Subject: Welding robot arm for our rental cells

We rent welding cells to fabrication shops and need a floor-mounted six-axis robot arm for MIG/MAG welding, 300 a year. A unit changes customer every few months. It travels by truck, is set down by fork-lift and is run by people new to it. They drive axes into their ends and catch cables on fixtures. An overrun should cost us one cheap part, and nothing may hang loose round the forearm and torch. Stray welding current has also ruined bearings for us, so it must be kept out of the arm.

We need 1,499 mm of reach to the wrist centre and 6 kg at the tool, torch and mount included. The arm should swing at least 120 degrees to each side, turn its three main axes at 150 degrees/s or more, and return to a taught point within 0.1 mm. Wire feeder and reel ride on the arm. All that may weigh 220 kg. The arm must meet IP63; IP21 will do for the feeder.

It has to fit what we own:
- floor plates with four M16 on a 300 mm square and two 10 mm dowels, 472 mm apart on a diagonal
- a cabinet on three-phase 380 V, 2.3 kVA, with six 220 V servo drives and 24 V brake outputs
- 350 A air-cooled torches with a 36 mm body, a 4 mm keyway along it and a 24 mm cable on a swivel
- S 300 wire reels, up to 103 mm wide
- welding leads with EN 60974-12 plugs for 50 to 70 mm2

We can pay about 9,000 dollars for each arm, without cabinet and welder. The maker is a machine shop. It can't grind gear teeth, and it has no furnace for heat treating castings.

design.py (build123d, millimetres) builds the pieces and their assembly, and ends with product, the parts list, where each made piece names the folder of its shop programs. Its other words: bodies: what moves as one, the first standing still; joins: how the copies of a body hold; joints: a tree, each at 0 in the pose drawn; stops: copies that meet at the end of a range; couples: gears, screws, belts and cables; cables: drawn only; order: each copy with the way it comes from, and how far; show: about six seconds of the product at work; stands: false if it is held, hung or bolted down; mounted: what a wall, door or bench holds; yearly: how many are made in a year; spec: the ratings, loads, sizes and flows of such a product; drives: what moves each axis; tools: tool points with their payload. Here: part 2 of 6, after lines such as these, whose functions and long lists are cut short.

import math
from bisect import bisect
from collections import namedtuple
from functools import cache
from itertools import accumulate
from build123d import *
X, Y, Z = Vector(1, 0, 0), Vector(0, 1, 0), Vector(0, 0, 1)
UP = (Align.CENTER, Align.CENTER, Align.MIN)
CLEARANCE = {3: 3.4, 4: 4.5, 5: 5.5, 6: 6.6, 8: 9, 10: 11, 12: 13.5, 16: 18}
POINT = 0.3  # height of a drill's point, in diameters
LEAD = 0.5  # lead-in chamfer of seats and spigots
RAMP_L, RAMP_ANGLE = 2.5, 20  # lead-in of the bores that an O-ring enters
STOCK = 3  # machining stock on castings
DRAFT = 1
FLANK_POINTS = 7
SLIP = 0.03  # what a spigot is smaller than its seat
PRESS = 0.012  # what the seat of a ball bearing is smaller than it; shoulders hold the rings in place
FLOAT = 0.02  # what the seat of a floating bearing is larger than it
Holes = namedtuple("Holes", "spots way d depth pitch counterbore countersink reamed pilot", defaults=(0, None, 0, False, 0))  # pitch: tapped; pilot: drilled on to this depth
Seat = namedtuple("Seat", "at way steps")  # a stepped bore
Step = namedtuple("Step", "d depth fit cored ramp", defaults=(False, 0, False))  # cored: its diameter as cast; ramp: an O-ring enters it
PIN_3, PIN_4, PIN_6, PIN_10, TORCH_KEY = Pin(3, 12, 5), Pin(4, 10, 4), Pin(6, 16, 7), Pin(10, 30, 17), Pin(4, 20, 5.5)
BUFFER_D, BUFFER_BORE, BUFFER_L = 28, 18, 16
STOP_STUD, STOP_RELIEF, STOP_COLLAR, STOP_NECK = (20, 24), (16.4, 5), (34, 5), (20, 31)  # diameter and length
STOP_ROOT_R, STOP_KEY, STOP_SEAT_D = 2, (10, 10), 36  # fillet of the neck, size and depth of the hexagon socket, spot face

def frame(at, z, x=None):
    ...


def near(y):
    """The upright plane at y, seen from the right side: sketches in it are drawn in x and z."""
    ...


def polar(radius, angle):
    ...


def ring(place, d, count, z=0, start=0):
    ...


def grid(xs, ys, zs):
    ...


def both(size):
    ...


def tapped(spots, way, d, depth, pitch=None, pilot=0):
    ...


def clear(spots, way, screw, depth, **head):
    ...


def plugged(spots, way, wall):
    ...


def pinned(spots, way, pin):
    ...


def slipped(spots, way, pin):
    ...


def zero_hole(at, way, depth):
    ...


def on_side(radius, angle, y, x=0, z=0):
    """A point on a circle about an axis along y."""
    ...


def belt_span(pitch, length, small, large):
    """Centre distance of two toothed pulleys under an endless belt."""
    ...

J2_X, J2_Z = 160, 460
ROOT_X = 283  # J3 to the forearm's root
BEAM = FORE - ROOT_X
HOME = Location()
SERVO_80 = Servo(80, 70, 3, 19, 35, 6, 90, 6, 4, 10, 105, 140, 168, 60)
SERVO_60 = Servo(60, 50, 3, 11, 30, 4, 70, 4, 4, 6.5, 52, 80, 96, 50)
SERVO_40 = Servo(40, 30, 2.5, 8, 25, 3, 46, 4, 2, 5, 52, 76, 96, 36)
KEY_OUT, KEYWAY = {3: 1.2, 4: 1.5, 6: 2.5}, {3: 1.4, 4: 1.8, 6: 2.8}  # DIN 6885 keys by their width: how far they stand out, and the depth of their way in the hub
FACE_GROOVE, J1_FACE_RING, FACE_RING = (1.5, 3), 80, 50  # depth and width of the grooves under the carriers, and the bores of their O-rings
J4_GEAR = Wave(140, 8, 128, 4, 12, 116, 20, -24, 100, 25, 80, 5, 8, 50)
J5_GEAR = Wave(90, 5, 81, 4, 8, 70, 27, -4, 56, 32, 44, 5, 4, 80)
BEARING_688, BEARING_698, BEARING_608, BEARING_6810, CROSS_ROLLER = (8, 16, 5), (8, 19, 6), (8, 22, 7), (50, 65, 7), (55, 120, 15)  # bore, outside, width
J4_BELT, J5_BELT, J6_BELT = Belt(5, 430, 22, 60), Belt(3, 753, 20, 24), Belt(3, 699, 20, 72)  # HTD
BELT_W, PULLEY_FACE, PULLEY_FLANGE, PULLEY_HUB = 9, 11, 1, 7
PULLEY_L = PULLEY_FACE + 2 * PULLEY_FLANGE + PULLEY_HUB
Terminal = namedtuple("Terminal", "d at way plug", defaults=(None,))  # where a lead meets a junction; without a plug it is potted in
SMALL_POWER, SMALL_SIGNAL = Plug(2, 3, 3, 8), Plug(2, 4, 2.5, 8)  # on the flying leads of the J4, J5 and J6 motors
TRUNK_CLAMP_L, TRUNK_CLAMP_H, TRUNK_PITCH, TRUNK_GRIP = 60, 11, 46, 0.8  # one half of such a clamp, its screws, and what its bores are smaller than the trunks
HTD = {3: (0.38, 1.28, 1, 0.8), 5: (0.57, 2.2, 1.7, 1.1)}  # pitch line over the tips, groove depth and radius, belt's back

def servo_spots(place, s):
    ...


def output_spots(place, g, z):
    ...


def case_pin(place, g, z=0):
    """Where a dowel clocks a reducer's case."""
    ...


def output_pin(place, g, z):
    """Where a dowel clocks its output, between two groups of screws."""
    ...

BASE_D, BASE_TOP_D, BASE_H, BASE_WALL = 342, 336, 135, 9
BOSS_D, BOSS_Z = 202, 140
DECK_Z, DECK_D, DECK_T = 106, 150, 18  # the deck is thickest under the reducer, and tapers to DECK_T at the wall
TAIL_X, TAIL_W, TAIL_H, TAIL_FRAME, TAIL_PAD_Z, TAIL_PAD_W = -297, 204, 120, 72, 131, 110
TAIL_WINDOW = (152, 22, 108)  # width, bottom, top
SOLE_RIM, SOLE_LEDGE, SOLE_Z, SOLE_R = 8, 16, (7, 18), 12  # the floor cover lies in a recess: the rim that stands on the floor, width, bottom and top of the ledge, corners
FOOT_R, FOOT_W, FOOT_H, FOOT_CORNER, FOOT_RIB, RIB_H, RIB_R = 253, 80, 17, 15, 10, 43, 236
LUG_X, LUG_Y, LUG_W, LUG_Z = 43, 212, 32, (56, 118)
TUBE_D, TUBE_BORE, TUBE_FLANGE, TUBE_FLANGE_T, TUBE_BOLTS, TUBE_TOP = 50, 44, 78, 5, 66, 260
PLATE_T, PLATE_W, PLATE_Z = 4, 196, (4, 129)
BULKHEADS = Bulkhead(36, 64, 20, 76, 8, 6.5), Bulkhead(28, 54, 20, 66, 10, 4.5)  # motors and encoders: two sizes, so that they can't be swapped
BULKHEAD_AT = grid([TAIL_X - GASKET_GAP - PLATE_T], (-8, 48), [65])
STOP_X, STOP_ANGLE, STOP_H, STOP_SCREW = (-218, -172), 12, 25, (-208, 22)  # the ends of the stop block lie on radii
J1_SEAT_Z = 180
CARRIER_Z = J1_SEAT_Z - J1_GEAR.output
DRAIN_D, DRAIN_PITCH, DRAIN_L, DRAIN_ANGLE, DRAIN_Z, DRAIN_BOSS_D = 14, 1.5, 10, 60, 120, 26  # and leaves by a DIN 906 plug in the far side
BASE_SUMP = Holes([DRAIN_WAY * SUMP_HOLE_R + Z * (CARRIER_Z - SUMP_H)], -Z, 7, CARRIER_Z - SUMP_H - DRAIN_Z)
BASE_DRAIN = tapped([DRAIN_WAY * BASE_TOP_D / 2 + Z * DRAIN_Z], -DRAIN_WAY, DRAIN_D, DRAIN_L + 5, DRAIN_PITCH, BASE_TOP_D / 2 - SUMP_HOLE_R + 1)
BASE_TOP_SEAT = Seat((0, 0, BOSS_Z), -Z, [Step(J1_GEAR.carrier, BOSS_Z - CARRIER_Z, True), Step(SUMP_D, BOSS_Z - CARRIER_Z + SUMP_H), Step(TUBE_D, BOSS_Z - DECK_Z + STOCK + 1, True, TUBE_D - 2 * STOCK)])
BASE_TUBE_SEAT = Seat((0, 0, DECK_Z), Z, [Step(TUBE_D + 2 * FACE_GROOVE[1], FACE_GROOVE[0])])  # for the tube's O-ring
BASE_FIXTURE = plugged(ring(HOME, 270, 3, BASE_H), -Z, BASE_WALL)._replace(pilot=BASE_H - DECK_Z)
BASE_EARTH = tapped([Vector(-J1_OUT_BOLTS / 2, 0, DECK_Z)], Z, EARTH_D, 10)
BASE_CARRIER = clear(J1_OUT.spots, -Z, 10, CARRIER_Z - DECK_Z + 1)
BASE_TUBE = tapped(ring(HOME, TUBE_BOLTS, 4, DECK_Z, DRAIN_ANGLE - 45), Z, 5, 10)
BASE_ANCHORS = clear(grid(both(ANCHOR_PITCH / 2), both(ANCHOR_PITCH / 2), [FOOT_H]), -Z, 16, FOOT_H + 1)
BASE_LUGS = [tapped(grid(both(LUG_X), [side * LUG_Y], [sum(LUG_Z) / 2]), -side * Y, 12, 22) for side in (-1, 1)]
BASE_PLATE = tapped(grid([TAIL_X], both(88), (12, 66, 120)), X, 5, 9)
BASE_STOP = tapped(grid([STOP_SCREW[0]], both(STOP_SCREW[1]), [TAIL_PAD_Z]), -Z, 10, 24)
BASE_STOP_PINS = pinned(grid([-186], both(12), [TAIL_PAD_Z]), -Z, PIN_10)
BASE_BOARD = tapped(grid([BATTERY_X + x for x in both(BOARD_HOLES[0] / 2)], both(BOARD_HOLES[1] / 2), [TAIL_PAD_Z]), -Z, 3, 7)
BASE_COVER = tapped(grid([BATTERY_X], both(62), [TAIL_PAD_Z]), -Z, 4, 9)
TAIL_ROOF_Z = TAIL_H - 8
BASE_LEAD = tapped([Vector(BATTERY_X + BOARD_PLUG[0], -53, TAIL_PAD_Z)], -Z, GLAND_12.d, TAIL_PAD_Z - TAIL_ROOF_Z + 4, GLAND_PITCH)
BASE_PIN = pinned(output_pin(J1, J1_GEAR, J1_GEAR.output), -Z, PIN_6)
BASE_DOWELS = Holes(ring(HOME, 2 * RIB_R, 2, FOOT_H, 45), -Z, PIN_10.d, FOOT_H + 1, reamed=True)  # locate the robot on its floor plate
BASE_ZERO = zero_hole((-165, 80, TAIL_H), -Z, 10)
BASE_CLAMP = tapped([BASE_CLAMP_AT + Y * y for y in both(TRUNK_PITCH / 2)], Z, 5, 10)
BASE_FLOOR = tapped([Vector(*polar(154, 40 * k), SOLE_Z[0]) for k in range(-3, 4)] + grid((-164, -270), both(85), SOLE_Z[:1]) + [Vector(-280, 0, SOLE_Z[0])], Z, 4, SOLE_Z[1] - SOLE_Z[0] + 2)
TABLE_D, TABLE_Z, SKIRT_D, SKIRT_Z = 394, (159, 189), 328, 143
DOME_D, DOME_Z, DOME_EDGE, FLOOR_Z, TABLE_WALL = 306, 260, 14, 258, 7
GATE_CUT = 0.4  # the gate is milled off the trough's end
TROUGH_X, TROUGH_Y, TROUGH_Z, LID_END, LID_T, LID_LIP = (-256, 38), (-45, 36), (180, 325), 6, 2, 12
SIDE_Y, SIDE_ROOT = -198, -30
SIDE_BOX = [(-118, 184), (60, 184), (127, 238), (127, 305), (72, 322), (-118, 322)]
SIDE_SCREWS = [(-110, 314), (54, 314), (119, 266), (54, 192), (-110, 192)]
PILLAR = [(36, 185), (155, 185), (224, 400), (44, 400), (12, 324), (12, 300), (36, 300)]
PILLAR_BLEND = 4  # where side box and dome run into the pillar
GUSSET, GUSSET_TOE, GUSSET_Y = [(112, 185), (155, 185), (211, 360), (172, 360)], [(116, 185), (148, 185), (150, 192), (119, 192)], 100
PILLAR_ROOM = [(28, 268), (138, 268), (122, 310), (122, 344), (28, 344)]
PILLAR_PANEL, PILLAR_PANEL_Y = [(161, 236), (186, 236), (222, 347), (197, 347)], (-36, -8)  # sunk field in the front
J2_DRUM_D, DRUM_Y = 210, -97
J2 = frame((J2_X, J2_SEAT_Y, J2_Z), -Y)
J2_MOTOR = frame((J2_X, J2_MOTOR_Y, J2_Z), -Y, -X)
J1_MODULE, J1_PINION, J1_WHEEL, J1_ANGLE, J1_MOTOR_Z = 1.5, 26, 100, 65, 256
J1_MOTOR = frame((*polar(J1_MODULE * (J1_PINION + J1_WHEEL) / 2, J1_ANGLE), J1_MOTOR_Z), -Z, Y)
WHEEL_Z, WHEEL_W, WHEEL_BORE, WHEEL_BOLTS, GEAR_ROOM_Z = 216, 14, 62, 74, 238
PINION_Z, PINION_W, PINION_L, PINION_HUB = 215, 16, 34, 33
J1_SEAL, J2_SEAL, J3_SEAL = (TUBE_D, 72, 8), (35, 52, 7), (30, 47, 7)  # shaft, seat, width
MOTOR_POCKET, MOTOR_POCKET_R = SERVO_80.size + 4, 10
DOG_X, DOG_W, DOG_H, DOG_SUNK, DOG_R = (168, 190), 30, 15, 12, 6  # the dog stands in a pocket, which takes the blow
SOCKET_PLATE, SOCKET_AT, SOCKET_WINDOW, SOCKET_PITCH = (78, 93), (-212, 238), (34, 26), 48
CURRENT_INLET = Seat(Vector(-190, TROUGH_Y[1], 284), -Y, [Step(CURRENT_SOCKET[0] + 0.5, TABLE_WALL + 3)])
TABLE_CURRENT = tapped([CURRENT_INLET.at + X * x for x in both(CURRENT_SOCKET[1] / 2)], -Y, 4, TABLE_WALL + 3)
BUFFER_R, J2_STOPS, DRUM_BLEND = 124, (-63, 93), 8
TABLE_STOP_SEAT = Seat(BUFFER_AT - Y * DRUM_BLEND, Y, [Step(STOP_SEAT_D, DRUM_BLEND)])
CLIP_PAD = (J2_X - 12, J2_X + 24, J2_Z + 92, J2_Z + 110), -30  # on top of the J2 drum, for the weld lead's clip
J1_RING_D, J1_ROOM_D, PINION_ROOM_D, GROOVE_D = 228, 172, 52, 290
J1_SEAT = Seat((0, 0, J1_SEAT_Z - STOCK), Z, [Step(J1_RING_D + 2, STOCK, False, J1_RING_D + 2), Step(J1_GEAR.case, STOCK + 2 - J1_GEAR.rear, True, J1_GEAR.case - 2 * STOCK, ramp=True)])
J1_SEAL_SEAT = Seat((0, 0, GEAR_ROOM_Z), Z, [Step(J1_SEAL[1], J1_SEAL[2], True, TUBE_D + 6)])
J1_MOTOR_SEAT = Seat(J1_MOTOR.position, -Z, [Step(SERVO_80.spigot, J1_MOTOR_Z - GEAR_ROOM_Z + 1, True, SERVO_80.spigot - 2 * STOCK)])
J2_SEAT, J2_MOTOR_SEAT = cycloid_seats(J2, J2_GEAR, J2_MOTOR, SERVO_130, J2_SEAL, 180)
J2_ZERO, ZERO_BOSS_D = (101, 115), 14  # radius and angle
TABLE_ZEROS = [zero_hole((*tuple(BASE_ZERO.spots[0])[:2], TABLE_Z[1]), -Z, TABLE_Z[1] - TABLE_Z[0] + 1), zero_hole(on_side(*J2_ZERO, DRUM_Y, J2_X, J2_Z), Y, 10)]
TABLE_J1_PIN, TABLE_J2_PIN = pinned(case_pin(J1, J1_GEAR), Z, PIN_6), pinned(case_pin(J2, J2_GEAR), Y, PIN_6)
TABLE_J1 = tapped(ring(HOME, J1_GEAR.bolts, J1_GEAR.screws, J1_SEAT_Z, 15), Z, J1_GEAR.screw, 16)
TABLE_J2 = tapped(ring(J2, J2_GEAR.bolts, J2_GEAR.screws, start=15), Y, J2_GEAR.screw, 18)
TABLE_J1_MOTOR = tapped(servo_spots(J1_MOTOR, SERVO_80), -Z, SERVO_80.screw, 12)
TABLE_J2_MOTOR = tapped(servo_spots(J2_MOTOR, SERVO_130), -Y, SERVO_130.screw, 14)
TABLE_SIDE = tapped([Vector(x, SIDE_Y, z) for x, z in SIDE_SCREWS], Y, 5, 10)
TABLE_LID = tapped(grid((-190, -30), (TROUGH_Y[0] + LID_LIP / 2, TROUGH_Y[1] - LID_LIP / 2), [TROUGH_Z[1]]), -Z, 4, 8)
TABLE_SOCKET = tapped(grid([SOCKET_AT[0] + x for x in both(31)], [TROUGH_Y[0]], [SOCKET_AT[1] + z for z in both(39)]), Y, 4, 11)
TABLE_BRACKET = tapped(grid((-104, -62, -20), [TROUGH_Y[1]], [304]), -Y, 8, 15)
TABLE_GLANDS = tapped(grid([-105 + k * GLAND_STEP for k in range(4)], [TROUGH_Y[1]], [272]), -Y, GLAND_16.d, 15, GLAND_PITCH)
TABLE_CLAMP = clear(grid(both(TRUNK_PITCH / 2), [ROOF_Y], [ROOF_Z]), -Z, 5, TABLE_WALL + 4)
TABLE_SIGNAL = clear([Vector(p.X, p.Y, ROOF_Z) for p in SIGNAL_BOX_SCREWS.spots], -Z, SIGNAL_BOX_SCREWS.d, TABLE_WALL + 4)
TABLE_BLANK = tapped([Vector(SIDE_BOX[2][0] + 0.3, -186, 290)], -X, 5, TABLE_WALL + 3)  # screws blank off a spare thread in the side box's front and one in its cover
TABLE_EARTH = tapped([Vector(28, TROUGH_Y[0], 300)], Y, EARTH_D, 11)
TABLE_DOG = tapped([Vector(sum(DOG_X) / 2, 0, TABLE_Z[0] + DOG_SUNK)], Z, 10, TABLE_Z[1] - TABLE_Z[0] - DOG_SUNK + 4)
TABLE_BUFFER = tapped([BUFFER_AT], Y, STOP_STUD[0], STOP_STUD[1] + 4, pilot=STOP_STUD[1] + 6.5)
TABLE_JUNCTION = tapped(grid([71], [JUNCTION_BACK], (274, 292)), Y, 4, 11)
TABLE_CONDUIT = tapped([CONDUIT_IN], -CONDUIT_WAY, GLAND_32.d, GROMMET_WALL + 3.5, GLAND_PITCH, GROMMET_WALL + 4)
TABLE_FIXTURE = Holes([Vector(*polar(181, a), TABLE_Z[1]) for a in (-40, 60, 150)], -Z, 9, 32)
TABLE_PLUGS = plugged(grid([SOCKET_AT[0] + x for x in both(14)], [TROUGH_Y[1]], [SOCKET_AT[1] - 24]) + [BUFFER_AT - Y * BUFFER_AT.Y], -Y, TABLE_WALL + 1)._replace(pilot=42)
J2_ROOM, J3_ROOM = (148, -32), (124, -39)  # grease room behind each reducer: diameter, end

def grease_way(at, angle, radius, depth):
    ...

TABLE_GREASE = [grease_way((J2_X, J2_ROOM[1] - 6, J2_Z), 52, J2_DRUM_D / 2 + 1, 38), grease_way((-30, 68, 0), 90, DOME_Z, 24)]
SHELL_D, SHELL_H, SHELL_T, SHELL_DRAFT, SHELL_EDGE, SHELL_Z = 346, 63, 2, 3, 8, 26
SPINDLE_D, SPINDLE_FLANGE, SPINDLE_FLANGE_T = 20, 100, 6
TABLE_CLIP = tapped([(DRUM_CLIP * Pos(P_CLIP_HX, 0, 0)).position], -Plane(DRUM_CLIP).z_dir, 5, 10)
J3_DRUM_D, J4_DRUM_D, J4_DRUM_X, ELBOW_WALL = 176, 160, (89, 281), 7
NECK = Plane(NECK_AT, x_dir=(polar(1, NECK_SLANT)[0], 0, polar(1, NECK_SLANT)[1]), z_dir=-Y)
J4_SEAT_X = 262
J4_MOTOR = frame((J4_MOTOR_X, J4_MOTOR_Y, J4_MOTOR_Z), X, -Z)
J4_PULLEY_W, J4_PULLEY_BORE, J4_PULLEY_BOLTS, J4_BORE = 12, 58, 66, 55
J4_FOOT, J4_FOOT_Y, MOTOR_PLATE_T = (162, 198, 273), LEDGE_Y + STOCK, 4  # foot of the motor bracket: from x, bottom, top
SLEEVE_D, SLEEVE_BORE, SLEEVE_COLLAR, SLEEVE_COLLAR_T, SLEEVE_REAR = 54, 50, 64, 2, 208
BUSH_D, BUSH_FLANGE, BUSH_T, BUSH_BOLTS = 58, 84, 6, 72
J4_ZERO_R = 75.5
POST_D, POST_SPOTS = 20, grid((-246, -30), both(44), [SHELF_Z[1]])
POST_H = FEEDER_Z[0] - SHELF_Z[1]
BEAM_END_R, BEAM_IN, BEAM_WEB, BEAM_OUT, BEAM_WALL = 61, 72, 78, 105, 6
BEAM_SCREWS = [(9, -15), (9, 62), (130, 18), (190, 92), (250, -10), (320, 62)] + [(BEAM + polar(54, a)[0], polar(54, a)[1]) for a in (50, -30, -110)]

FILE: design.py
ROOT_T, TUNNEL_D, TUNNEL_ROOF, MOTOR_BOX_X = 16, 132, 44, 172
ROOT_SLANT = [(16, -J4_DRUM_D / 2), (123, TUNNEL_ROOF)]
WRIST_MOTOR_Z, BELT_Y = 72, 90.5
J5_MOTOR_X, J6_MOTOR_X = [BEAM - math.sqrt(belt_span(*belt) ** 2 - WRIST_MOTOR_Z ** 2) for belt in (J5_BELT, J6_BELT)]
J5_MOTOR, J6_MOTOR = frame((J5_MOTOR_X, -BEAM_WEB, WRIST_MOTOR_Z), -Y), frame((J6_MOTOR_X, BEAM_WEB, WRIST_MOTOR_Z), Y)
MOTOR_WINDOW, MOTOR_PLATE, MOTOR_PLATE_SPOTS = (-23, 34, 44), (-38, 47, 44), grid((-27, 40), both(11), [0])
SLACKEN, TENSION = 5, 2  # how far a wrist motor slides in, to lift its belt over the flanges, and out
MOTOR_SEAT, MOTOR_SEAT_R = (MOTOR_PLATE[0] - TENSION, MOTOR_PLATE[1] + SLACKEN + 1, 46), 10
TUNNEL_ROOF_T, LEAD_SLOT = 5, (42, 19, 4)  # length, width and corner of the slots in the tunnel's roof
LEAD_SLOTS = Vector(68, 36, TUNNEL_ROOF), Vector(134, -36, TUNNEL_ROOF)  # each takes the junction behind one wrist motor
PLUG_WINDOWS = {1: (34, 76, 54, 90), -1: (118, 160, 54, 90)}  # let fingers reach its plugs from under the cover, by the side
WRIST_FLANGE, WRIST_FLANGE_T, WRIST_FLANGE_PITCH = (62, 24, 5), 3, 52
WRIST_PLUGS = {"power": Terminal(5, Vector(-12, 0, TUNNEL_ROOF_T), Z, SMALL_POWER), "encoder": Terminal(4, Vector(12, 0, TUNNEL_ROOF_T), Z, SMALL_SIGNAL)}
WRIST_TAILS = {kind: Terminal(t.d, Vector(t.at.X, 0, -WRIST_FLANGE_T), -Z) for kind, t in WRIST_PLUGS.items()}
FOREARM_JUNCTIONS = tapped([p + X * x for p in LEAD_SLOTS for x in both(WRIST_FLANGE_PITCH / 2)], Z, 3, TUNNEL_ROOF_T + 1.5)
J5_SEAT_Y, J5_BOSS_Y, J5_BOSS_D, SUPPORT_Y, SUPPORT_BOSS_D = -74, -64, 100, 74, 80
J5 = frame((BEAM, J5_SEAT_Y - J5_GEAR.thick, 0), Y)
ROOT_SEAT = Seat((0, 0, 0), X, [Step(J4_GEAR.disc, J4_SEAT_X + J4_GEAR.output - ROOT_X, True), Step(SLEEVE_D, ROOT_T + 1, True, SLEEVE_D - 2 * STOCK)])
J5_SEAT = Seat((BEAM, -BEAM_WEB - 1, 0), Y, [Step(J5_GEAR.flange + 2, J5_SEAT_Y + BEAM_WEB + 1), Step(J5_GEAR.case, J5_BOSS_Y + BEAM_WEB + 2, True, J5_GEAR.case - 2 * STOCK)])
SUPPORT_END = SUPPORT_Y + BEARING_6810[2] + 1  # the support bearing floats in a plain bore, which is bored in line with the reducer's seat
SUPPORT_SEAT = Seat((BEAM, SUPPORT_END + STOCK, 0), -Y, [Step(SUPPORT_BOSS_D + 2, STOCK, False, SUPPORT_BOSS_D + 2), Step(BEARING_6810[1] + FLOAT, SUPPORT_END + STOCK + 1 - BEAM_IN, True, BEARING_6810[1] - 2 * STOCK)])
FOREARM_ROOT = clear(output_spots(frame((0, 0, 0), X), J4_GEAR, ROOT_SEAT.steps[0].depth), X, J4_GEAR.out_screw, ROOT_T - 3)
FOREARM_J4_PIN, FOREARM_J5_PIN = pinned(output_pin(frame((0, 0, 0), X), J4_GEAR, ROOT_SEAT.steps[0].depth), X, PIN_4), pinned(case_pin(J5, J5_GEAR, J5_GEAR.thick), Y, PIN_4)
J5_ZERO_R = 42
FOREARM_ZEROS = [zero_hole((0, 0, -J4_ZERO_R), X, ROOT_T + 8), zero_hole((BEAM, J5_SEAT_Y, J5_ZERO_R), Y, J5_BOSS_Y - J5_SEAT_Y + 1)]
FOREARM_COVERS = [tapped([Vector(x, side * BEAM_OUT, z) for x, z in BEAM_SCREWS], -side * Y, 4, 10) for side in (-1, 1)]
FOREARM_PLATES = [tapped([(motor * Pos(p)).position for p in MOTOR_PLATE_SPOTS], way, 4, BEAM_WALL + 2) for motor, way in ((J5_MOTOR, Y), (J6_MOTOR, -Y))]
FOREARM_J5 = tapped(ring(J5, J5_GEAR.bolts, J5_GEAR.screws, J5_GEAR.thick, 22.5), Y, J5_GEAR.screw, 12)
FOREARM_FIXTURE = [plugged([Vector(x, side * (BEAM_WEB + 1), z) for x, z in ((200, 42), (305, 20))], -side * Y, BEAM_WALL + 1) for side in (-1, 1)]

# ---------------------------------------------------------------- wrist, about its centre, the flange looking down
CASE, CASE_R, CASE_Z, CAP_T = (128, 140), 26, (-94, -62), 6
NEAR_EAR_Y, NEAR_EAR_R, FAR_EAR_Y, FAR_EAR_W, FAR_EAR_Z = (-62, -30), 54, (26, 70), 60, 28
J6_MODULE, J6_PINION, J6_WHEEL, J6_FACE = 1, 17, 83, 10
SHAFT_Y, SHAFT_D, SHAFT_COLLAR = J6_MODULE * (J6_PINION + J6_WHEEL) / 2, BEARING_688[0], 10
MITRE_MODULE, MITRE_TEETH, MITRE_FACE, MITRE_BACK, MITRE_HUB, MITRE_PIN_Z = 1.25, 20, 6, 23, 18, 19
SHIM_T, SPRING_PIN, SHAFT_KEY = 0.5, (3, 16), (3, 16)  # the shims are chosen to set the mitre gears; diameter or width, and length
JOURNAL_D = SHAFT_D + 0.006  # k6: the cross shaft's bearings are pressed on it, and slide into H7 seats
CROSS_LIFT = 0.5  # the cross shaft goes in this far above its axis, so that its inner bearing passes over the upright mitre gear
ECCENTRIC_D, THROW, ECCENTRIC_TOP, ECCENTRIC_SLOT = 30, 0.2, -15.5, (4, 5.5)  # turning this sleeve by its slot moves the pinion into the ring gear
ROLLER_Z = CASE_Z[0] + CROSS_ROLLER[2]
ROLLER_OUTER_BOLTS, ROLLER_SINK, FLANGE_BOLTS, ROLLER_SCREWS = 105, 5.4, 65, 8  # RU85: M5 screws through its outer ring, M5 threads in its inner ring
RING_TOP, PINION_TOP, LOWER_BEARING_Z, INNER_BEARING_Y = ROLLER_Z + J6_FACE, ROLLER_Z + J6_FACE + 1, -66, 29.5
FLANGE_D, FLANGE_BORE, FLANGE_Z, FLANGE_SPIGOT = 77, 50, -102, 5
RING_RELIEF, RING_RECESS, RING_WEB = 1, 75, 4  # the teeth stand clear of the bearing's outer ring, and the screw heads lie in a recess
FLANGE_SEAL, ROOF_SEAL, SHAFT_SEAL, END_CAP = (FLANGE_D, 88, 5), (CROSS_ROLLER[0], 63, 4), (SHAFT_D, 15, 3), (ECCENTRIC_D, 6)
TRUNNION_PILOT, TRUNNION_LIP, TRUNNION_END, TRUNNION_BOLTS = 28, 54, 83, 39
J5_OUT_Y = J5.position.Y + J5_GEAR.output
WRIST_BOTTOM = Seat((0, 0, CASE_Z[0]), Z, [Step(CROSS_ROLLER[1], CROSS_ROLLER[2], True, CROSS_ROLLER[1] - 2 * STOCK), Step(88, PINION_TOP - CASE_Z[0], False, 88 - 2 * STOCK),
                                           Step(ROOF_SEAL[1], PINION_TOP + ROOF_SEAL[2] - CASE_Z[0], True, 50), Step(CROSS_ROLLER[0] + 1, CASE_Z[1] - CASE_Z[0] + 5, False, 50)])
WRIST_PINION = Seat((THROW, SHAFT_Y, ROLLER_Z), Z, [Step(19.8, LOWER_BEARING_Z - ROLLER_Z)])
WRIST_TOP = Seat((THROW, SHAFT_Y, FAR_EAR_Z), -Z, [Step(ECCENTRIC_D, FAR_EAR_Z - LOWER_BEARING_Z + SHIM_T, True)])
WRIST_FAR = Seat((0, FAR_EAR_Y[1], 0), -Y, [Step(TRUNNION_PILOT, FAR_EAR_Y[1] - INNER_BEARING_Y - BEARING_688[2], True), Step(BEARING_688[1], FAR_EAR_Y[1] - INNER_BEARING_Y, True), Step(13, FAR_EAR_Y[1] - INNER_BEARING_Y + 1)])
WRIST_NEAR = Seat((0, NEAR_EAR_Y[0], 0), Y, [Step(J5_GEAR.case + 4, J5_OUT_Y - 3 - NEAR_EAR_Y[0], False, J5_GEAR.case + 4 - 2 * STOCK), Step(J5_GEAR.disc, J5_OUT_Y - NEAR_EAR_Y[0], True)])
WRIST_LOCK = tapped(grid([-FAR_EAR_W / 2 - 2], [SHAFT_Y], (-39, -50)), X, 5, 19)  # set screws lock the eccentric
WRIST_ROLLER = tapped(ring(HOME, ROLLER_OUTER_BOLTS, ROLLER_SCREWS, ROLLER_Z, 22.5), Z, 5, 12, pilot=13)
WRIST_CAP = tapped(grid(both(52), both(58), [CASE_Z[0]]), Z, 4, 10)
WRIST_J5 = clear(output_spots(frame((0, 0, 0), Y), J5_GEAR, J5_OUT_Y), Y, J5_GEAR.out_screw, NEAR_EAR_Y[1] - J5_OUT_Y + 1)
WRIST_ACCESS = clear(output_spots(frame((0, 0, 0), Y), J5_GEAR, FAR_EAR_Y[1]), -Y, J5_GEAR.out_screw, FAR_EAR_Y[1] - FAR_EAR_Y[0] + 1)  # let the key through the narrow ear to those screws
WRIST_PIN = pinned(output_pin(frame((0, 0, 0), Y), J5_GEAR, J5_OUT_Y), Y, PIN_4)
WRIST_ZEROS = [zero_hole((0, NEAR_EAR_Y[0], J5_ZERO_R), Y, NEAR_EAR_Y[1] - NEAR_EAR_Y[0] + 1), zero_hole((-CASE[0] / 2, 0, ROLLER_Z + 6), X, 10)]  # a two-pin gauge joins the second to the adapter's
WRIST_TRUNNION = tapped(ring(frame((0, FAR_EAR_Y[1], 0), Y), TRUNNION_BOLTS, 4, start=45), -Y, 3, 7)
WRIST_GREASE = [grease_way((0, SHAFT_Y, -MITRE_PIN_Z), 0, FAR_EAR_W / 2 + 1, 18), grease_way((0, -35, ROLLER_Z + 6), 180, CASE[0] / 2, 46)]  # inlet and outlet
CAP_SEAT = Seat((0, 0, CASE_Z[0] - CAP_T), Z, [Step(FLANGE_SEAL[1], CAP_T + 0.5, True)])
CAP_HOLES = clear([p - Z * CAP_T for p in WRIST_CAP.spots], Z, 4, CAP_T + 1, counterbore=(9, 4))
FLANGE_SCREWS = clear(ring(HOME, FLANGE_BOLTS, ROLLER_SCREWS, FLANGE_Z, 22.5), Z, 5, CASE_Z[0] - FLANGE_Z + 1, counterbore=(9, 5.4))
FLANGE_TOOL = tapped([Vector(*polar(FLANGE_BOLTS / 2, way * a), FLANGE_Z) for way in (1, -1) for a in (45, 90, 135)], Z, 4, CASE_Z[0] - FLANGE_Z + 1.5)
FLANGE_DOWEL = pinned(ring(HOME, FLANGE_BOLTS, 1, FLANGE_Z, 180), Z, PIN_3)._replace(depth=CASE_Z[0] - FLANGE_Z + 1)
RING_SCREWS = clear(ring(HOME, FLANGE_BOLTS, ROLLER_SCREWS, ROLLER_Z, 22.5), Z, 5, RING_WEB + 1)
ROLLER_THREADS = tapped(ring(HOME, FLANGE_BOLTS, ROLLER_SCREWS, 0, 22.5), Z, 5, CROSS_ROLLER[2])
TRUNNION_SCREWS = clear(ring(HOME, TRUNNION_BOLTS, 4, TRUNNION_END, 45), -Z, 3, TRUNNION_END - FAR_EAR_Y[1] + 1, counterbore=(6, 3.5))

# ---------------------------------------------------------------- torch and its holder, about the wrist centre
# The adapter is the insulating flange: no screw or dowel reaches from the tool flange to the holder. Its M4 screws are tightened to 1.1 N m, its M5 screws to 2 N m
ADAPTER_Z, ADAPTER_BORE, ADAPTER_STEP = -138, 40, (75, -126)
HOLDER_W, HOLDER = 24, [(21, ADAPTER_Z, 0), (37, ADAPTER_Z, 0), (46, -156, 6), (46, -240, 6), (36, -256, 0), (30, -256, 0), (30, -172, 12), (21, -158, 0)]
COLLAR_Z, COLLAR_BORE, COLLAR_SLIT = (-258, -208), 36, 2
COLLAR = [(30, -14), (30, 14), (15, 27), (-10, 27), (-23, 14), (-36, 14), (-36, -14), (-23, -14), (-10, -27), (15, -27)]
NECK_D, NECK_BEND, NECK_BEND_Z, NECK_BEND_R, NOZZLE_D, NOZZLE_AT, NOZZLE_L = 18, 20, -411, 70, 21, 66, 98
ADAPTER_SCREWS = clear([p + Z * (ADAPTER_Z - FLANGE_Z) for p in FLANGE_TOOL.spots[1:]], Z, 4, FLANGE_Z - ADAPTER_Z + 1, counterbore=(7.5, 17))
STRAP_T, STRAP_X, STRAP_END, STRAP_FOOT = 2, (16.5, 36.5), 29, -170  # a webbing strap holds the torch if the adapter breaks; the sixth screw of the adapter carries it
ADAPTER_STRAP = clear([FLANGE_TOOL.spots[0] + Z * (ADAPTER_Z - FLANGE_Z)], Z, 4, FLANGE_Z - ADAPTER_Z + 1)
HOLDER_STRAP = tapped([Vector(30, HOLDER_W / 2, -163)], -Y, 4, 8)
ADAPTER_DOWEL = slipped(FLANGE_DOWEL.spots, -Z, PIN_3)
ADAPTER_ZERO = zero_hole((-FLANGE_D / 2, 0, -118), X, 10)
HOLDER_PINS = pinned(grid((24, 33), [0], [ADAPTER_Z]), -Z, PIN_3)
ADAPTER_PINS = slipped(HOLDER_PINS.spots, Z, PIN_3)
HOLDER_TOP = tapped(grid([28.5], both(6), [ADAPTER_Z]), -Z, 5, 12)
ADAPTER_HOLDER = clear([p + Z * (FLANGE_Z + FLANGE_SPIGOT - ADAPTER_Z) for p in HOLDER_TOP.spots], -Z, 5, FLANGE_Z + FLANGE_SPIGOT - ADAPTER_Z + 1, counterbore=(9, 21))
TORCH_TOP, TORCH_SLEEVE, TORCH_CLAMP, TORCH_NUT = ADAPTER_Z - 2, (45, -281), (42, -315), (39, -358, -386)
NECK_AXIS = Vector(-math.sin(math.radians(NECK_BEND)), 0, -math.cos(math.radians(NECK_BEND)))
NOZZLE = frame(Z * NECK_BEND_Z + NECK_AXIS * NOZZLE_AT, NECK_AXIS)
COLLAR_SEAT = Seat((0, 0, COLLAR_Z[1]), -Z, [Step(COLLAR_BORE, COLLAR_Z[1] - COLLAR_Z[0] + 0.5, True)])
COLLAR_BACK = tapped(grid([COLLAR[0][0]], both(6), [-226]), -X, 5, 8)
HOLDER_BACK = clear([Vector(HOLDER[2][0], p.Y, p.Z) for p in COLLAR_BACK.spots], -X, 5, 17, counterbore=(9, 6.5))
COLLAR_KEYS = pinned(grid([COLLAR[0][0]], [0], (-215, -246)), -X, TORCH_KEY)  # two dowels locate the collar on the holder, and stand into the torch's keyway
HOLDER_KEYS = slipped(COLLAR_KEYS.spots, X, TORCH_KEY)
COLLAR_PINCH = clear(grid([-29], [COLLAR[6][1]], (-245, -221)), Y, 5, -COLLAR[6][1] - 1)
COLLAR_THREADS = tapped(grid([-29], [COLLAR_SLIT / 2], (-245, -221)), Y, 5, COLLAR[5][1] + 1)


# ---------------------------------------------------------------- turned pieces: where they start, then each diameter and where it ends, outside and inside
Round = namedtuple("Round", "start outside inside edge", defaults=((), LEAD))
TUBE = Round(DECK_Z - TUBE_FLANGE_T, [(TUBE_FLANGE, DECK_Z), (TUBE_D - SLIP, TUBE_TOP)], [(TUBE_BORE, TUBE_TOP)], 1)
WHEEL = Round(0, [(J1_MODULE * (J1_WHEEL + 2), WHEEL_W)], [(WHEEL_BORE, WHEEL_W)])
PINION = Round(0, [(J1_MODULE * (J1_PINION + 2), PINION_W), (PINION_HUB, PINION_L)], [(SERVO_80.shaft, PINION_L)])
J4_PULLEY = Round(0, [(round(J4_BELT.large * J4_BELT.pitch / math.pi - 2 * HTD[J4_BELT.pitch][0], 2), J4_PULLEY_W)], [(J4_PULLEY_BORE, J4_PULLEY_W)], 0.3)
SLEEVE_SEAT = ROOT_SEAT.steps[0].depth
SLEEVE = Round(SLEEVE_REAR - ROOT_X, [(SLEEVE_D - 0.1, SLEEVE_SEAT - SLEEVE_COLLAR_T), (SLEEVE_COLLAR, SLEEVE_SEAT), (SLEEVE_D - 0.1, ROOT_T + 2)], [(SLEEVE_BORE, ROOT_T + 2)])
BUSH = Round(-BUSH_T, [(BUSH_FLANGE, 0), (BUSH_D - 0.5, 12)], [(SLEEVE_BORE, 12)], 1)
POST = Round(0, [(POST_D, POST_H)], [(CLEARANCE[6], POST_H)], 0)
SPACER = Round(0, [(SPINDLE_FLANGE, SHELL_Z)], [(60, SHELL_Z)])
TRUNNION = Round(FAR_EAR_Y[1] - 3, [(TRUNNION_PILOT - SLIP, FAR_EAR_Y[1]), (BEARING_6810[0] + PRESS, SUPPORT_Y + BEARING_6810[2]), (TRUNNION_LIP, TRUNNION_END)],
                 [(MITRE_HUB + 3, SHAFT_Y + MITRE_BACK), (BEARING_698[1], SHAFT_Y + MITRE_BACK + BEARING_698[2]), (SHAFT_SEAL[1], TRUNNION_END)], 0.3)
PULLEY_Y = BELT_Y - PULLEY_FACE / 2 - PULLEY_FLANGE
CROSS_SHAFT = Round(INNER_BEARING_Y, [(JOURNAL_D, INNER_BEARING_Y + BEARING_688[2] + SHIM_T), (SHAFT_COLLAR, SHAFT_Y + MITRE_BACK - 14), (JOURNAL_D, PULLEY_Y + PULLEY_L)], (), 0.3)
PINION_SHAFT = Round(PINION_TOP - J6_FACE - 0.5, [(J6_MODULE * (J6_PINION + 2), PINION_TOP), (SHAFT_COLLAR, LOWER_BEARING_Z), (SHAFT_D, -10)], (), 0.3)
UPPER_BEARING_Z = -MITRE_BACK - BEARING_608[2]
BEARING_SPACER = Round(LOWER_BEARING_Z + BEARING_608[2], [(11, UPPER_BEARING_Z)], [(SHAFT_D + 0.2, UPPER_BEARING_Z)], 0)
ECCENTRIC = Round(LOWER_BEARING_Z, [(ECCENTRIC_D + 0.5, ECCENTRIC_TOP)], [(BEARING_608[1] - PRESS, LOWER_BEARING_Z + BEARING_608[2]), (18, UPPER_BEARING_Z), (BEARING_608[1] - PRESS, ECCENTRIC_TOP)], 0.8)
RING_GEAR = Round(ROLLER_Z, [(FLANGE_D, ROLLER_Z + RING_RELIEF), (J6_MODULE * (J6_WHEEL + 2), RING_TOP)], [(CROSS_ROLLER[0], ROLLER_Z + RING_WEB), (RING_RECESS, RING_TOP)], 0.3)
FLANGE = Round(FLANGE_Z, [(FLANGE_D, CASE_Z[0]), (CROSS_ROLLER[0] + PRESS, ROLLER_Z + RING_WEB), (CROSS_ROLLER[0] - SLIP, CASE_Z[1])], [(FLANGE_BORE, CASE_Z[1])], 1)  # one ground pilot centres bearing and ring gear
STOP_SHOULDER = STOP_COLLAR[1] + STOP_NECK[1]
STOP_PIN = Round(-STOP_STUD[1], [(STOP_STUD[0], 0), STOP_COLLAR, (STOP_NECK[0], STOP_SHOULDER), (BUFFER_BORE + 3 * PRESS, STOP_SHOULDER + BUFFER_L)])
STOP_PIN_SOCKET = Holes([Z * (STOP_SHOULDER + BUFFER_L)], -Z, STOP_KEY[0] - 0.2, STOP_KEY[1] + 2)
ADAPTER = Round(ADAPTER_Z, [ADAPTER_STEP, (FLANGE_D, FLANGE_Z), (FLANGE_BORE - SLIP, FLANGE_Z + FLANGE_SPIGOT)], [(ADAPTER_BORE, FLANGE_Z + FLANGE_SPIGOT)])
PULLEY_SCREW_Z = PULLEY_L - PULLEY_HUB / 2
CROSS_PIN, PINION_PIN = [Holes([Vector(SHAFT_D / 2, 0, z)], -X, SPRING_PIN[0], SHAFT_D + 1) for z in (SHAFT_Y + MITRE_PIN_Z, -MITRE_PIN_Z)]
CROSS_KEY = Vector(SHAFT_D / 2 + KEY_OUT[SHAFT_KEY[0]] - SHAFT_KEY[0], 0, PULLEY_Y + PULLEY_L / 2)  # the middle of the keyway's floor
TUBE_HOLES = clear([p - Z * TUBE_FLANGE_T for p in BASE_TUBE.spots], Z, 5, TUBE_FLANGE_T + 1)
TRUNK_CLAMP_HOLES = clear(grid(both(TRUNK_PITCH / 2), [TRUNK_CLAMP_H], [0]), -Y, 5, TRUNK_CLAMP_H + 1)
WHEEL_HOLES = clear(ring(HOME, WHEEL_BOLTS, 6, WHEEL_W), -Z, 5, WHEEL_W + 1)
PINION_SCREW = tapped([Vector(0, PINION_HUB / 2, 26)], -Y, 5, 10)
J4_PULLEY_HOLES = clear(ring(HOME, J4_PULLEY_BOLTS, 6), Z, 3, J4_PULLEY_W + 1)
BUSH_HOLES = clear(ring(HOME, BUSH_BOLTS, 3, -BUSH_T), Z, 4, BUSH_T + 1)
STOP_HOLES = clear([p + Z * STOP_H for p in BASE_STOP.spots], -Z, 10, STOP_H + 1)
STOP_PINS = slipped([p + Z * STOP_H for p in BASE_STOP_PINS.spots], -Z, PIN_10)._replace(depth=STOP_H + 1)
DOG_HOLES = clear([p - Z * (DOG_H + DOG_SUNK) for p in TABLE_DOG.spots], Z, TABLE_DOG.d, DOG_H + DOG_SUNK + 1, counterbore=(17, 10.5))
COVER_SINK = 9.2  # for ISO 10642 M4

PLATE_SOCKETS = tapped([p + Z * z for p, b in zip(BULKHEAD_AT, BULKHEADS) for z in both(b.pitch / 2)], X, 4, PLATE_T + 2)
J4_BRACKET_MOTOR = tapped(servo_spots(J4_MOTOR, SERVO_60), X, 4, MOTOR_PLATE_T + 2)
MOTOR_PLATE_MOTOR = tapped(servo_spots(HOME, SERVO_40), Z, 4, MOTOR_PLATE_T + 2)


# ================================================================ features that many pieces share
def turned(profile):
    """A body of revolution about z through (radius, z) corners."""
    with BuildPart() as part:
        with BuildSketch(Plane.XZ):
            Polygon(*profile, align=None)
        revolve(axis=Axis.Z)
    return part.part


def outline(corners, plane=Plane.XY):
    """A polygon whose corners are (u, v) or (u, v, radius)."""
    if sum(a[0] * b[1] - a[1] * b[0] for a, b in zip(corners, corners[1:] + corners[:1])) < 0:
        corners = corners[::-1]
    with BuildSketch() as sketch:
        Polygon(*[c[:2] for c in corners], align=None)
        for u, v, *radius in corners:
            if radius and radius[0]:
                fillet(sketch.vertices().sort_by_distance((u, v, 0))[0], radius[0])
    return plane * sketch.sketch


def rectangle(u0, u1, v0, v1, radius=0):
    return [(u0, v0, radius), (u1, v0, radius), (u1, v1, radius), (u0, v1, radius)]


def softened(corners, radius):
    return [(u, v, radius) for u, v in corners]


def block(xs, ys, zs, mode=Mode.ADD):
    with Locations((min(xs), min(ys), min(zs))):
        return Box(*(max(v) - min(v) for v in (xs, ys, zs)), align=Align.MIN, mode=mode)


def rod(d, start, end, mode=Mode.ADD):
    way = Vector(end) - Vector(start)
    with Locations(frame(start, way.normalized())):
        return Cylinder(d / 2, way.length, align=UP, mode=mode)


def disc(d, z0, z1, mode=Mode.ADD):
    return rod(d, (0, 0, z0), (0, 0, z1), mode)


def drafted(corners, y, draft=DRAFT, start=0, mode=Mode.ADD):
    """A side outline drawn from the parting out to y."""
    sketch = outline(corners, near(start)) if y < start else outline([(c[0], -c[1], *c[2:]) for c in corners], Plane((0, start, 0), X, Y))
    return extrude(sketch, amount=abs(y - start), taper=draft, mode=mode)


def blend(builder, radius, where=lambda middle: True):
    """Fillets the corners that the last feature has made with the body."""
    fillet([edge for edge in builder.edges(Select.NEW) if where(edge @ 0.5)], radius)


def drill(*tables):
    """Cuts tables of holes. Threads are plain, at their major diameter."""
    for h in tables:
        core = (h.d - h.pitch) / 2
        if h.pitch:
            wall = [(h.d / 2, 0), (h.d / 2, -h.depth), (core, -h.depth), (core, -h.pilot)]
        elif h.counterbore:
            wall = [(h.counterbore[0] / 2, 0), (h.counterbore[0] / 2, -h.counterbore[1]), (core, -h.counterbore[1]), (core, -h.depth)]
        elif h.countersink:
            wall = [(h.countersink / 2, 0), (core, core - h.countersink / 2), (core, -h.depth)]
        else:
            wall = [(core, 0), (core, -h.depth)]
        tool = turned([(0, 1), (wall[0][0], 1), *wall, (0, wall[-1][1] - 2 * POINT * core)])
        with Locations(*[frame(p, -Vector(h.way)) for p in h.spots]):
            add(tool, mode=Mode.SUBTRACT)


def bore(*seats):
    """Cuts stepped bores; each step that fits has a lead-in."""
    for seat in seats:
        wall, top = [(0, -STOCK - 1)], 0
        for k, s in enumerate(seat.steps):
            wide, long = (RAMP_L * math.tan(math.radians(RAMP_ANGLE)), RAMP_L) if s.ramp else (LEAD, LEAD)
            mouth = [(s.d / 2 + wide, top), (s.d / 2, top + long)] if s.fit else [(s.d / 2, top)]
            wall += [(mouth[0][0], -STOCK - 1)] * (k == 0) + mouth + [(s.d / 2, s.depth)]
            top = s.depth
        tool = turned(wall + [(0, top)])
        with Locations(frame(seat.at, seat.way)):
            add(tool, mode=Mode.SUBTRACT)


def face_groove(at, way, ring_bore):
    """Cuts the groove of an O-ring into a flat face."""
    tool = turned([corner[:2] for corner in rectangle(ring_bore / 2, ring_bore / 2 + FACE_GROOVE[1], 0, FACE_GROOVE[0])])
    with Locations(frame(at, way)):
        add(tool, mode=Mode.SUBTRACT)


def cored(*seats):
    """Adds the cores that leave those bores their stock."""
    for seat in seats:
        for s in seat.steps:
            if s.cored:
                rod(s.cored, Vector(seat.at) - seat.way * (STOCK + 2), Vector(seat.at) + seat.way * (s.depth - STOCK * (s is not seat.steps[-1])))


def bent(path, thickness, radius, plane):
    """The section of a bent sheet, along its middle line."""
    with BuildSketch() as section:
        with BuildLine():
            FilletPolyline(*path, radius=radius + thickness / 2)
        trace(line_width=thickness)
    return plane * section.sketch


def flank(module, teeth, backlash):
    """One involute flank of a 20 degree tooth, root to tip, as (radius, angle from the tooth's middle)."""
    pitch, angle = module * teeth / 2, math.radians(20)
    base, root = pitch * math.cos(angle), pitch - 1.25 * module
    half = (math.pi * module - 2 * backlash) / (4 * pitch) + math.tan(angle) - angle
    low = max(base, root)
    radii = [low + (pitch + module - low) * k / (FLANK_POINTS - 1) for k in range(FLANK_POINTS)]
    return [(root, half)] * (root < base) + [(r, half - math.tan(math.acos(base / r)) + math.acos(base / r)) for r in radii]


def spur(module, teeth, thinned, z):
    """The outline of a spur gear with a tooth on +x."""
    side = flank(module, teeth, thinned)
    up, down, following = [[polar(r, turn + way * math.degrees(a)) for r, a in side] for turn, way in ((0, -1), (0, 1), (360 / teeth, -1))]
    with BuildLine(mode=Mode.PRIVATE) as tooth:
        for points in (up, down):
            Spline(*points[-FLANK_POINTS:])
            if len(points) > FLANK_POINTS:
                Line(*points[:2])
        Line(up[-1], down[-1])
        Line(down[0], following[0])
    return Plane.XY.offset(z) * Face(Wire([edge.rotate(Axis.Z, 360 * k / teeth) for k in range(teeth) for edge in tooth.edges()]))


def neck_section(x, y0, y1, z0, z1, n, mid, slope):
    """The outline across x: y0 to y1 wide at height mid, z0 to z1 high, as full as n. Both halves lean in from mid by slope, the draft."""
    y, half, edges = (y0 + y1) / 2, (y1 - y0) / 2, []
    for high in (z1 - mid, z0 - mid):
        lean = min(slope * abs(high), 0.6 * half)
        turns = [k * math.pi / 400 for k in range(401)]
        rise = [abs(math.sin(t)) ** (2 / n) if 0 < k < 400 else 0 for k, t in enumerate(turns)]
        fine = [Vector(x, y + (half - lean * r) * math.copysign(abs(math.cos(t)) ** (2 / n), math.cos(t)), mid + high * r) for t, r in zip(turns, rise)]
        run = [0, *accumulate((b - a).length for a, b in zip(fine, fine[1:]))]
        spots = [(bisect(run, s := run[-1] * k / 12) - 1, s) for k in range(1, 12)]
        points = [fine[0], *(fine[i] + (fine[i + 1] - fine[i]) * ((s - run[i]) / (run[i + 1] - run[i])) for i, s in spots), fine[-1]]
        ways = [Vector(0, -lean, way * high).normalized() * (run[-1] / 12) for way in (1, -1)]
        edges.append(Edge.make_spline(points, ways, parameters=list(range(13)), scale=False))
    return Wire(edges)


def evened(rows, count=18):
    """Rows at even steps, on curves that pass through the given ones and never overshoot them."""
    steps = [math.hypot(b[0] - a[0], max(abs(v - u) for u, v in zip(a[1:5], b[1:5]))) for a, b in zip(rows, rows[1:])]
    rates = [[(v - u) / h for u, v in zip(a, b)] for a, b, h in zip(rows, rows[1:], steps)]
    slopes = [rates[0], *([2 * p * q / (p + q) if p * q > 0 else 0 for p, q in zip(a, b)] for a, b in zip(rates, rates[1:])), rates[-1]]
    out = []
    for i in range(count):
        s, k = i * sum(steps) / (count - 1), 0
        while k < len(steps) - 1 and s > steps[k]:
            s, k = s - steps[k], k + 1
        t, h = s / steps[k], steps[k]
        out.append([(1 + 2 * t) * (1 - t) ** 2 * a + t * (1 - t) ** 2 * h * p + t * t * (3 - 2 * t) * b + t * t * (t - 1) * h * q for a, b, p, q in zip(rows[k], rows[k + 1], slopes[k], slopes[k + 1])])
    return out


def neck(rows):
    return Solid.make_loft([NECK * neck_section(*row, math.tan(math.radians(2.5))) for row in evened(rows)])


# ================================================================ castings: the outside with its stock, the cored rooms, then the machining
def foot_rib():
    with BuildPart() as rib:
        loft([outline(rectangle(BASE_D / 2 - 12, r, *both(w / 2)), Plane.XY.offset(z)) for r, w, z in ((RIB_R, FOOT_RIB, FOOT_H), (BASE_D / 2 - 4, FOOT_RIB - 2, RIB_H))])
    return rib.part


@cache
def base_outside():
    with BuildPart() as base:
        with Locations((0, 0, -STOCK)):
            Cone(BASE_D / 2, BASE_TOP_D / 2, BASE_H + STOCK, align=UP)
        fillet(base.edges().sort_by(Axis.Z)[-1], 3)
        with Locations((0, 0, BASE_H)):
            Cone(BOSS_D / 2 + 0.5, BOSS_D / 2, BOSS_Z + STOCK - BASE_H, align=UP)
        fillet(base.edges().filter_by(GeomType.CIRCLE).group_by(Axis.Z)[-2].sort_by(SortBy.RADIUS)[0], 4)
        for x in both(LUG_X):  # lugs for the fork tubes
            for side in (-1, 1):
                extrude(outline(rectangle(x - LUG_W / 2, x + LUG_W / 2, side * (BASE_D / 2 - 20), side * (LUG_Y + STOCK), 4), Plane.XY.offset(LUG_Z[0])), amount=LUG_Z[1] - LUG_Z[0], taper=DRAFT)
        floor = Plane.XY.offset(-STOCK)
        with BuildPart(mode=Mode.PRIVATE) as foot:
            extrude(outline(rectangle(BASE_D / 2 - 20, FOOT_R, -FOOT_W / 2, FOOT_W / 2, FOOT_CORNER), floor), amount=FOOT_H + STOCK, taper=3)
            fillet(foot.faces().sort_by(Axis.Z)[-1].edges(), 2)
        with PolarLocations(0, 4, 45):
            add(foot.part)
        blend(base, 6, lambda p: p.Z > 0)
        with PolarLocations(0, 4, 45), Locations(*[(0, y) for y in both(FOOT_W / 2 - FOOT_RIB)]):
            add(foot_rib())
        for x, width, top in ((-100, TAIL_W, TAIL_H), (TAIL_X + TAIL_FRAME, TAIL_W + 1, TAIL_PAD_Z + STOCK), (-BASE_TOP_D / 2 + 28, TAIL_PAD_W + 6, TAIL_PAD_Z + STOCK)):
            with BuildPart() as tail:
                extrude(outline(rectangle(TAIL_X - 20, x, -width / 2, width / 2, 8), floor), amount=top + STOCK, taper=DRAFT)
                fillet(tail.faces().sort_by(Axis.Z)[-1].edges(), 2.5)
                split(bisect_by=Plane.YZ.offset(TAIL_X))
    return base.part


@cache
def sole_outline(inset=0, z=0):
    """The recess for the floor cover, under drum and rear box."""
    rim = SOLE_RIM + inset
    with BuildSketch() as sole:
        Circle(BASE_D / 2 - rim)
        add(outline(rectangle(TAIL_X + rim, 0, *both(TAIL_W / 2 - rim), SOLE_R)))
        fillet(sole.vertices().filter_by_position(Axis.X, -BASE_D / 2, 0), SOLE_R)
    return Plane.XY.offset(z) * sole.sketch


@cache
def base_rooms():
    with BuildPart() as rooms:
        revolve(outline([(0, SOLE_Z[1]), (BASE_D / 2 - BASE_WALL - 0.5, SOLE_Z[1], 3), (BASE_TOP_D / 2 - BASE_WALL, BASE_H - DECK_T, 12), (DECK_D / 2 + 4, DECK_Z + 1), (DECK_D / 2, DECK_Z - STOCK),
                         (0, DECK_Z - STOCK)], Plane.XZ), Axis.Z)
        rod(DRAIN_BOSS_D, Z * DRAIN_Z, BASE_DRAIN.spots[0], Mode.SUBTRACT)
        with BuildPart() as tail:
            extrude(outline(rectangle(TAIL_X + 14, -120, BASE_WALL - TAIL_W / 2, TAIL_W / 2 - BASE_WALL, 8), Plane.XY.offset(SOLE_Z[1])), amount=TAIL_ROOF_Z - SOLE_Z[1], taper=DRAFT)
            fillet(tail.faces().sort_by(Axis.Z)[-1].edges(), 4)
        extrude(sole_outline(SOLE_LEDGE, -STOCK - 2), amount=SOLE_Z[1] + STOCK + 2)
        extrude(outline(rectangle(*both(TAIL_WINDOW[0] / 2), *TAIL_WINDOW[1:], 10), Plane.YZ.offset(TAIL_X - 2)), amount=20)
        rod(ZERO_BOSS_D, BASE_ZERO.spots[0] - Z * 15, BASE_ZERO.spots[0], Mode.SUBTRACT)
        rod(TUBE_D - 2 * STOCK, (0, 0, DECK_Z - 10), (0, 0, BOSS_Z + STOCK + 2))
    return rooms.part


def make_base():
    with BuildPart() as base:
        add(base_outside())
        add(base_rooms(), mode=Mode.SUBTRACT)
        split(bisect_by=Plane.XY)
        split(bisect_by=Plane.XY.offset(BOSS_Z), keep=Keep.BOTTOM)
        block((TAIL_X - 1, STOP_X[1] + 1), both(TAIL_W), (TAIL_PAD_Z, BOSS_Z), Mode.SUBTRACT)
        for side in (-1, 1):
            block(both(LUG_X + LUG_W), (side * LUG_Y, side * (LUG_Y + STOCK + 1)), (LUG_Z[0] - 1, LUG_Z[1] + 1), Mode.SUBTRACT)
        disc(DECK_D + 10, DECK_Z - STOCK - 1, DECK_Z, Mode.SUBTRACT)
        extrude(sole_outline(), amount=SOLE_Z[0], mode=Mode.SUBTRACT)
        bore(BASE_TOP_SEAT, BASE_TUBE_SEAT)
        face_groove(Z * CARRIER_Z, -Z, J1_FACE_RING)
        drill(BASE_FIXTURE, BASE_EARTH, BASE_CARRIER, BASE_TUBE, BASE_ANCHORS, *BASE_LUGS, BASE_PLATE, BASE_STOP, BASE_STOP_PINS, BASE_BOARD, BASE_COVER, BASE_LEAD,
              BASE_PIN, BASE_DOWELS, BASE_ZERO, BASE_CLAMP, BASE_FLOOR, BASE_SUMP, BASE_DRAIN)
    return base.part


def roofed(radius, z0, z1, edge, taper=0):
    """An upright drum whose top falls from the parting to both sides, for draft."""
    fall = 2 * radius * math.tan(math.radians(DRAFT))
    with BuildPart() as drum:
        revolve(outline([(0, z0), (radius, z0), (radius - taper, z1 + 0.2, edge), (0, z1 + 0.2)], Plane.XZ), Axis.Z)
        extrude(outline([(-2 * radius, z0), (2 * radius, z0), (2 * radius, z1 - fall), (0, z1), (-2 * radius, z1 - fall)], Plane.YZ), amount=2 * radius, both=True, mode=Mode.INTERSECT)
    return drum.part


def boss(d, at, y):
    """A drafted boss from a point out to y."""
    with Locations(frame(at, -Y)):
        Cone(d / 2 + (at.Y - y) * math.tan(math.radians(DRAFT)), d / 2, at.Y - y, align=UP)


def pillar_blend(body):
    """The fillet between a body and the pillar's face."""
    with BuildPart() as root:
        add(body)
        block(both(TABLE_D), (TROUGH_Y[0], TABLE_D), (0, J2_Z))
        blend(root, PILLAR_BLEND)
        block((20, PILLAR[1][0]), (TROUGH_Y[0] - 2 * PILLAR_BLEND, TROUGH_Y[0] + 1), (PILLAR[1][1], J2_Z - BUFFER_R), Mode.INTERSECT)
    return root.part


@cache
def turntable_outside():
    with BuildPart() as table:
        with BuildPart() as dome:
            add(roofed(TABLE_D / 2, *TABLE_Z, 5))
            add(roofed(DOME_D / 2, TABLE_Z[0], DOME_Z, DOME_EDGE, 2))
            blend(dome, 5, lambda p: p.Z > TABLE_Z[0] + 1)
        disc(SKIRT_D, SKIRT_Z, TABLE_Z[0])
        for y in TROUGH_Y:
            drafted(rectangle(*TROUGH_X, TROUGH_Z[0], TROUGH_Z[1] + STOCK, 3), y)
        with BuildPart() as side_box:
            with BuildSketch(near(SIDE_ROOT)):
                add(outline(softened(SIDE_BOX, 5)))
                offset(amount=(SIDE_ROOT - SIDE_Y) * math.tan(math.radians(DRAFT)))
            extrude(amount=SIDE_ROOT - SIDE_Y + STOCK, taper=DRAFT)
        drafted(softened(PILLAR, 5), TROUGH_Y[0])
        for body in (side_box, dome):
            add(pillar_blend(body.part))
        loft([outline(GUSSET, near(0)), outline(GUSSET_TOE, near(GUSSET_Y))])
        with Locations(frame((J2_X, 0, J2_Z), -Y)):
            Cone(J2_DRUM_D / 2 + 1, J2_DRUM_D / 2 - 1, STOCK - DRUM_Y, align=UP)
        blend(table, DRUM_BLEND, lambda p: p.Y < -1)
        drafted(rectangle(*CLIP_PAD[0], 3), CLIP_PAD[1])
        boss(ZERO_BOSS_D, on_side(*J2_ZERO, 0, J2_X, J2_Z), DRUM_Y - STOCK)
    return table.part


@cache
def turntable_rooms():
    w = TABLE_WALL
    with BuildPart() as boxes:  # the two cable boxes
        with BuildSketch(near(TROUGH_Y[0])) as side:
            add(outline(softened(SIDE_BOX, 12)))
            offset(amount=-w)
            with Locations(*SIDE_SCREWS):
                Circle(8, mode=Mode.SUBTRACT)
        extrude(amount=TROUGH_Y[0] - SIDE_Y + STOCK + 2)
        extrude(outline(rectangle(TROUGH_X[0] + w + 2, TROUGH_X[1] - w - 1, TROUGH_Z[0] + w + 2, TROUGH_Z[1] - 9, 6), near(TROUGH_Y[1] - w - 1)), amount=TROUGH_Y[1] - TROUGH_Y[0] - 2 * w - 2)
        extrude(outline(rectangle(-100, TABLE_EARTH.spots[0].X - 9, FLOOR_Z, TROUGH_Z[1] - 12, 4), near(TROUGH_Y[0] + w + 2)), amount=w + 3)
        extrude(outline(rectangle(TROUGH_X[0] + LID_LIP, LID_END - LID_LIP, TROUGH_Y[0] + LID_LIP, TROUGH_Y[1] - LID_LIP, 8), Plane.XY.offset(TROUGH_Z[1] - 10)), amount=STOCK + 12)
        extrude(outline(rectangle(SOCKET_AT[0] - 24, SOCKET_AT[0] + 24, SOCKET_AT[1] - 33, SOCKET_AT[1] + 33, 6), near(TROUGH_Y[0] + w + 2)), amount=w + 4)
        extrude(outline(softened(PILLAR_ROOM, 6), near(-w - 1)), amount=-TROUGH_Y[0] - 2 * w - 2)
        add(turned([(0, 0), (TABLE_D / 2 + 1, 0), (TABLE_D / 2 + 1, TABLE_Z[1] + 1), (DOME_D / 2, TABLE_Z[1] + 1), (DOME_D / 2, FLOOR_Z - 8), (DOME_D / 2 - 8, FLOOR_Z), (0, FLOOR_Z)]), mode=Mode.SUBTRACT)
    with BuildPart() as rooms:
        raw = J1_SEAT_Z - STOCK
        add(turned([(J1_RING_D / 2, raw - 1), (GROOVE_D / 2, raw - 1), (GROOVE_D / 2 - 1, FLOOR_Z - 16), (GROOVE_D / 2 - 8, FLOOR_Z - 8), (J1_ROOM_D / 2 + 16, FLOOR_Z - 8), (J1_ROOM_D / 2 + 12, FLOOR_Z - 14), (J1_ROOM_D / 2 + 14, raw + 38), (J1_RING_D / 2, raw + 28)]))
        rod(112, (*tuple(J1_MOTOR.position)[:2], raw), J1_MOTOR.position, Mode.SUBTRACT)
        disc(SKIRT_D - 20, SKIRT_Z - 2, raw)
        disc(J1_ROOM_D, raw, GEAR_ROOM_Z)
        rod(PINION_ROOM_D, J1_MOTOR.position - Z * (J1_MOTOR_Z - PINION_Z + 4), J1_MOTOR.position)
        disc(TUBE_D + 6, GEAR_ROOM_Z, FLOOR_Z + 1)
        cored(J1_SEAT, J1_MOTOR_SEAT, J2_SEAT, J2_MOTOR_SEAT)
        rod(J2_ROOM[0], J2.position, (J2_X, J2_ROOM[1], J2_Z))
        rod(J2_SEAL[0] + 5, J2.position, J2_MOTOR.position)
        add(boxes.part)
        extrude(outline(softened(PILLAR_PANEL, 3), near(PILLAR_PANEL_Y[1])), amount=PILLAR_PANEL_Y[1] - PILLAR_PANEL_Y[0])
    return rooms.part


def make_turntable():
    with BuildPart() as table:
        add(turntable_outside())
        add(turntable_rooms(), mode=Mode.SUBTRACT)
        block((TROUGH_X[0] - 1, LID_END + 2), (TROUGH_Y[0] - 1, TROUGH_Y[1] + 1), (TROUGH_Z[1], TROUGH_Z[1] + STOCK + 1), Mode.SUBTRACT)
        split(bisect_by=near(SIDE_Y), keep=Keep.BOTTOM)
        split(bisect_by=Plane.YZ.offset(TROUGH_X[0] + GATE_CUT))
        rod(J2_DRUM_D + 10, (J2_X, DRUM_Y, J2_Z), (J2_X, DRUM_Y - STOCK - 1, J2_Z), Mode.SUBTRACT)
        with BuildSketch(Plane(J1_MOTOR)):
            RectangleRounded(MOTOR_POCKET, MOTOR_POCKET, MOTOR_POCKET_R)
        extrude(amount=-10, mode=Mode.SUBTRACT)
        extrude(dog_pocket(), amount=DOG_SUNK, mode=Mode.SUBTRACT)
        bore(J1_SEAT, J1_SEAL_SEAT, J1_MOTOR_SEAT, J2_SEAT, J2_MOTOR_SEAT, TABLE_STOP_SEAT, CURRENT_INLET)
        drill(TABLE_J1, TABLE_J2, TABLE_J1_MOTOR, TABLE_J2_MOTOR, TABLE_SIDE, TABLE_LID, TABLE_SOCKET, TABLE_BRACKET, TABLE_GLANDS, TABLE_EARTH, TABLE_DOG, TABLE_BUFFER, TABLE_JUNCTION,
              TABLE_CONDUIT, TABLE_CLAMP, TABLE_SIGNAL, TABLE_CURRENT, TABLE_CLIP, TABLE_BLANK, TABLE_J1_PIN, TABLE_J2_PIN, *TABLE_ZEROS, TABLE_FIXTURE, TABLE_PLUGS, *TABLE_GREASE)
    return table.part
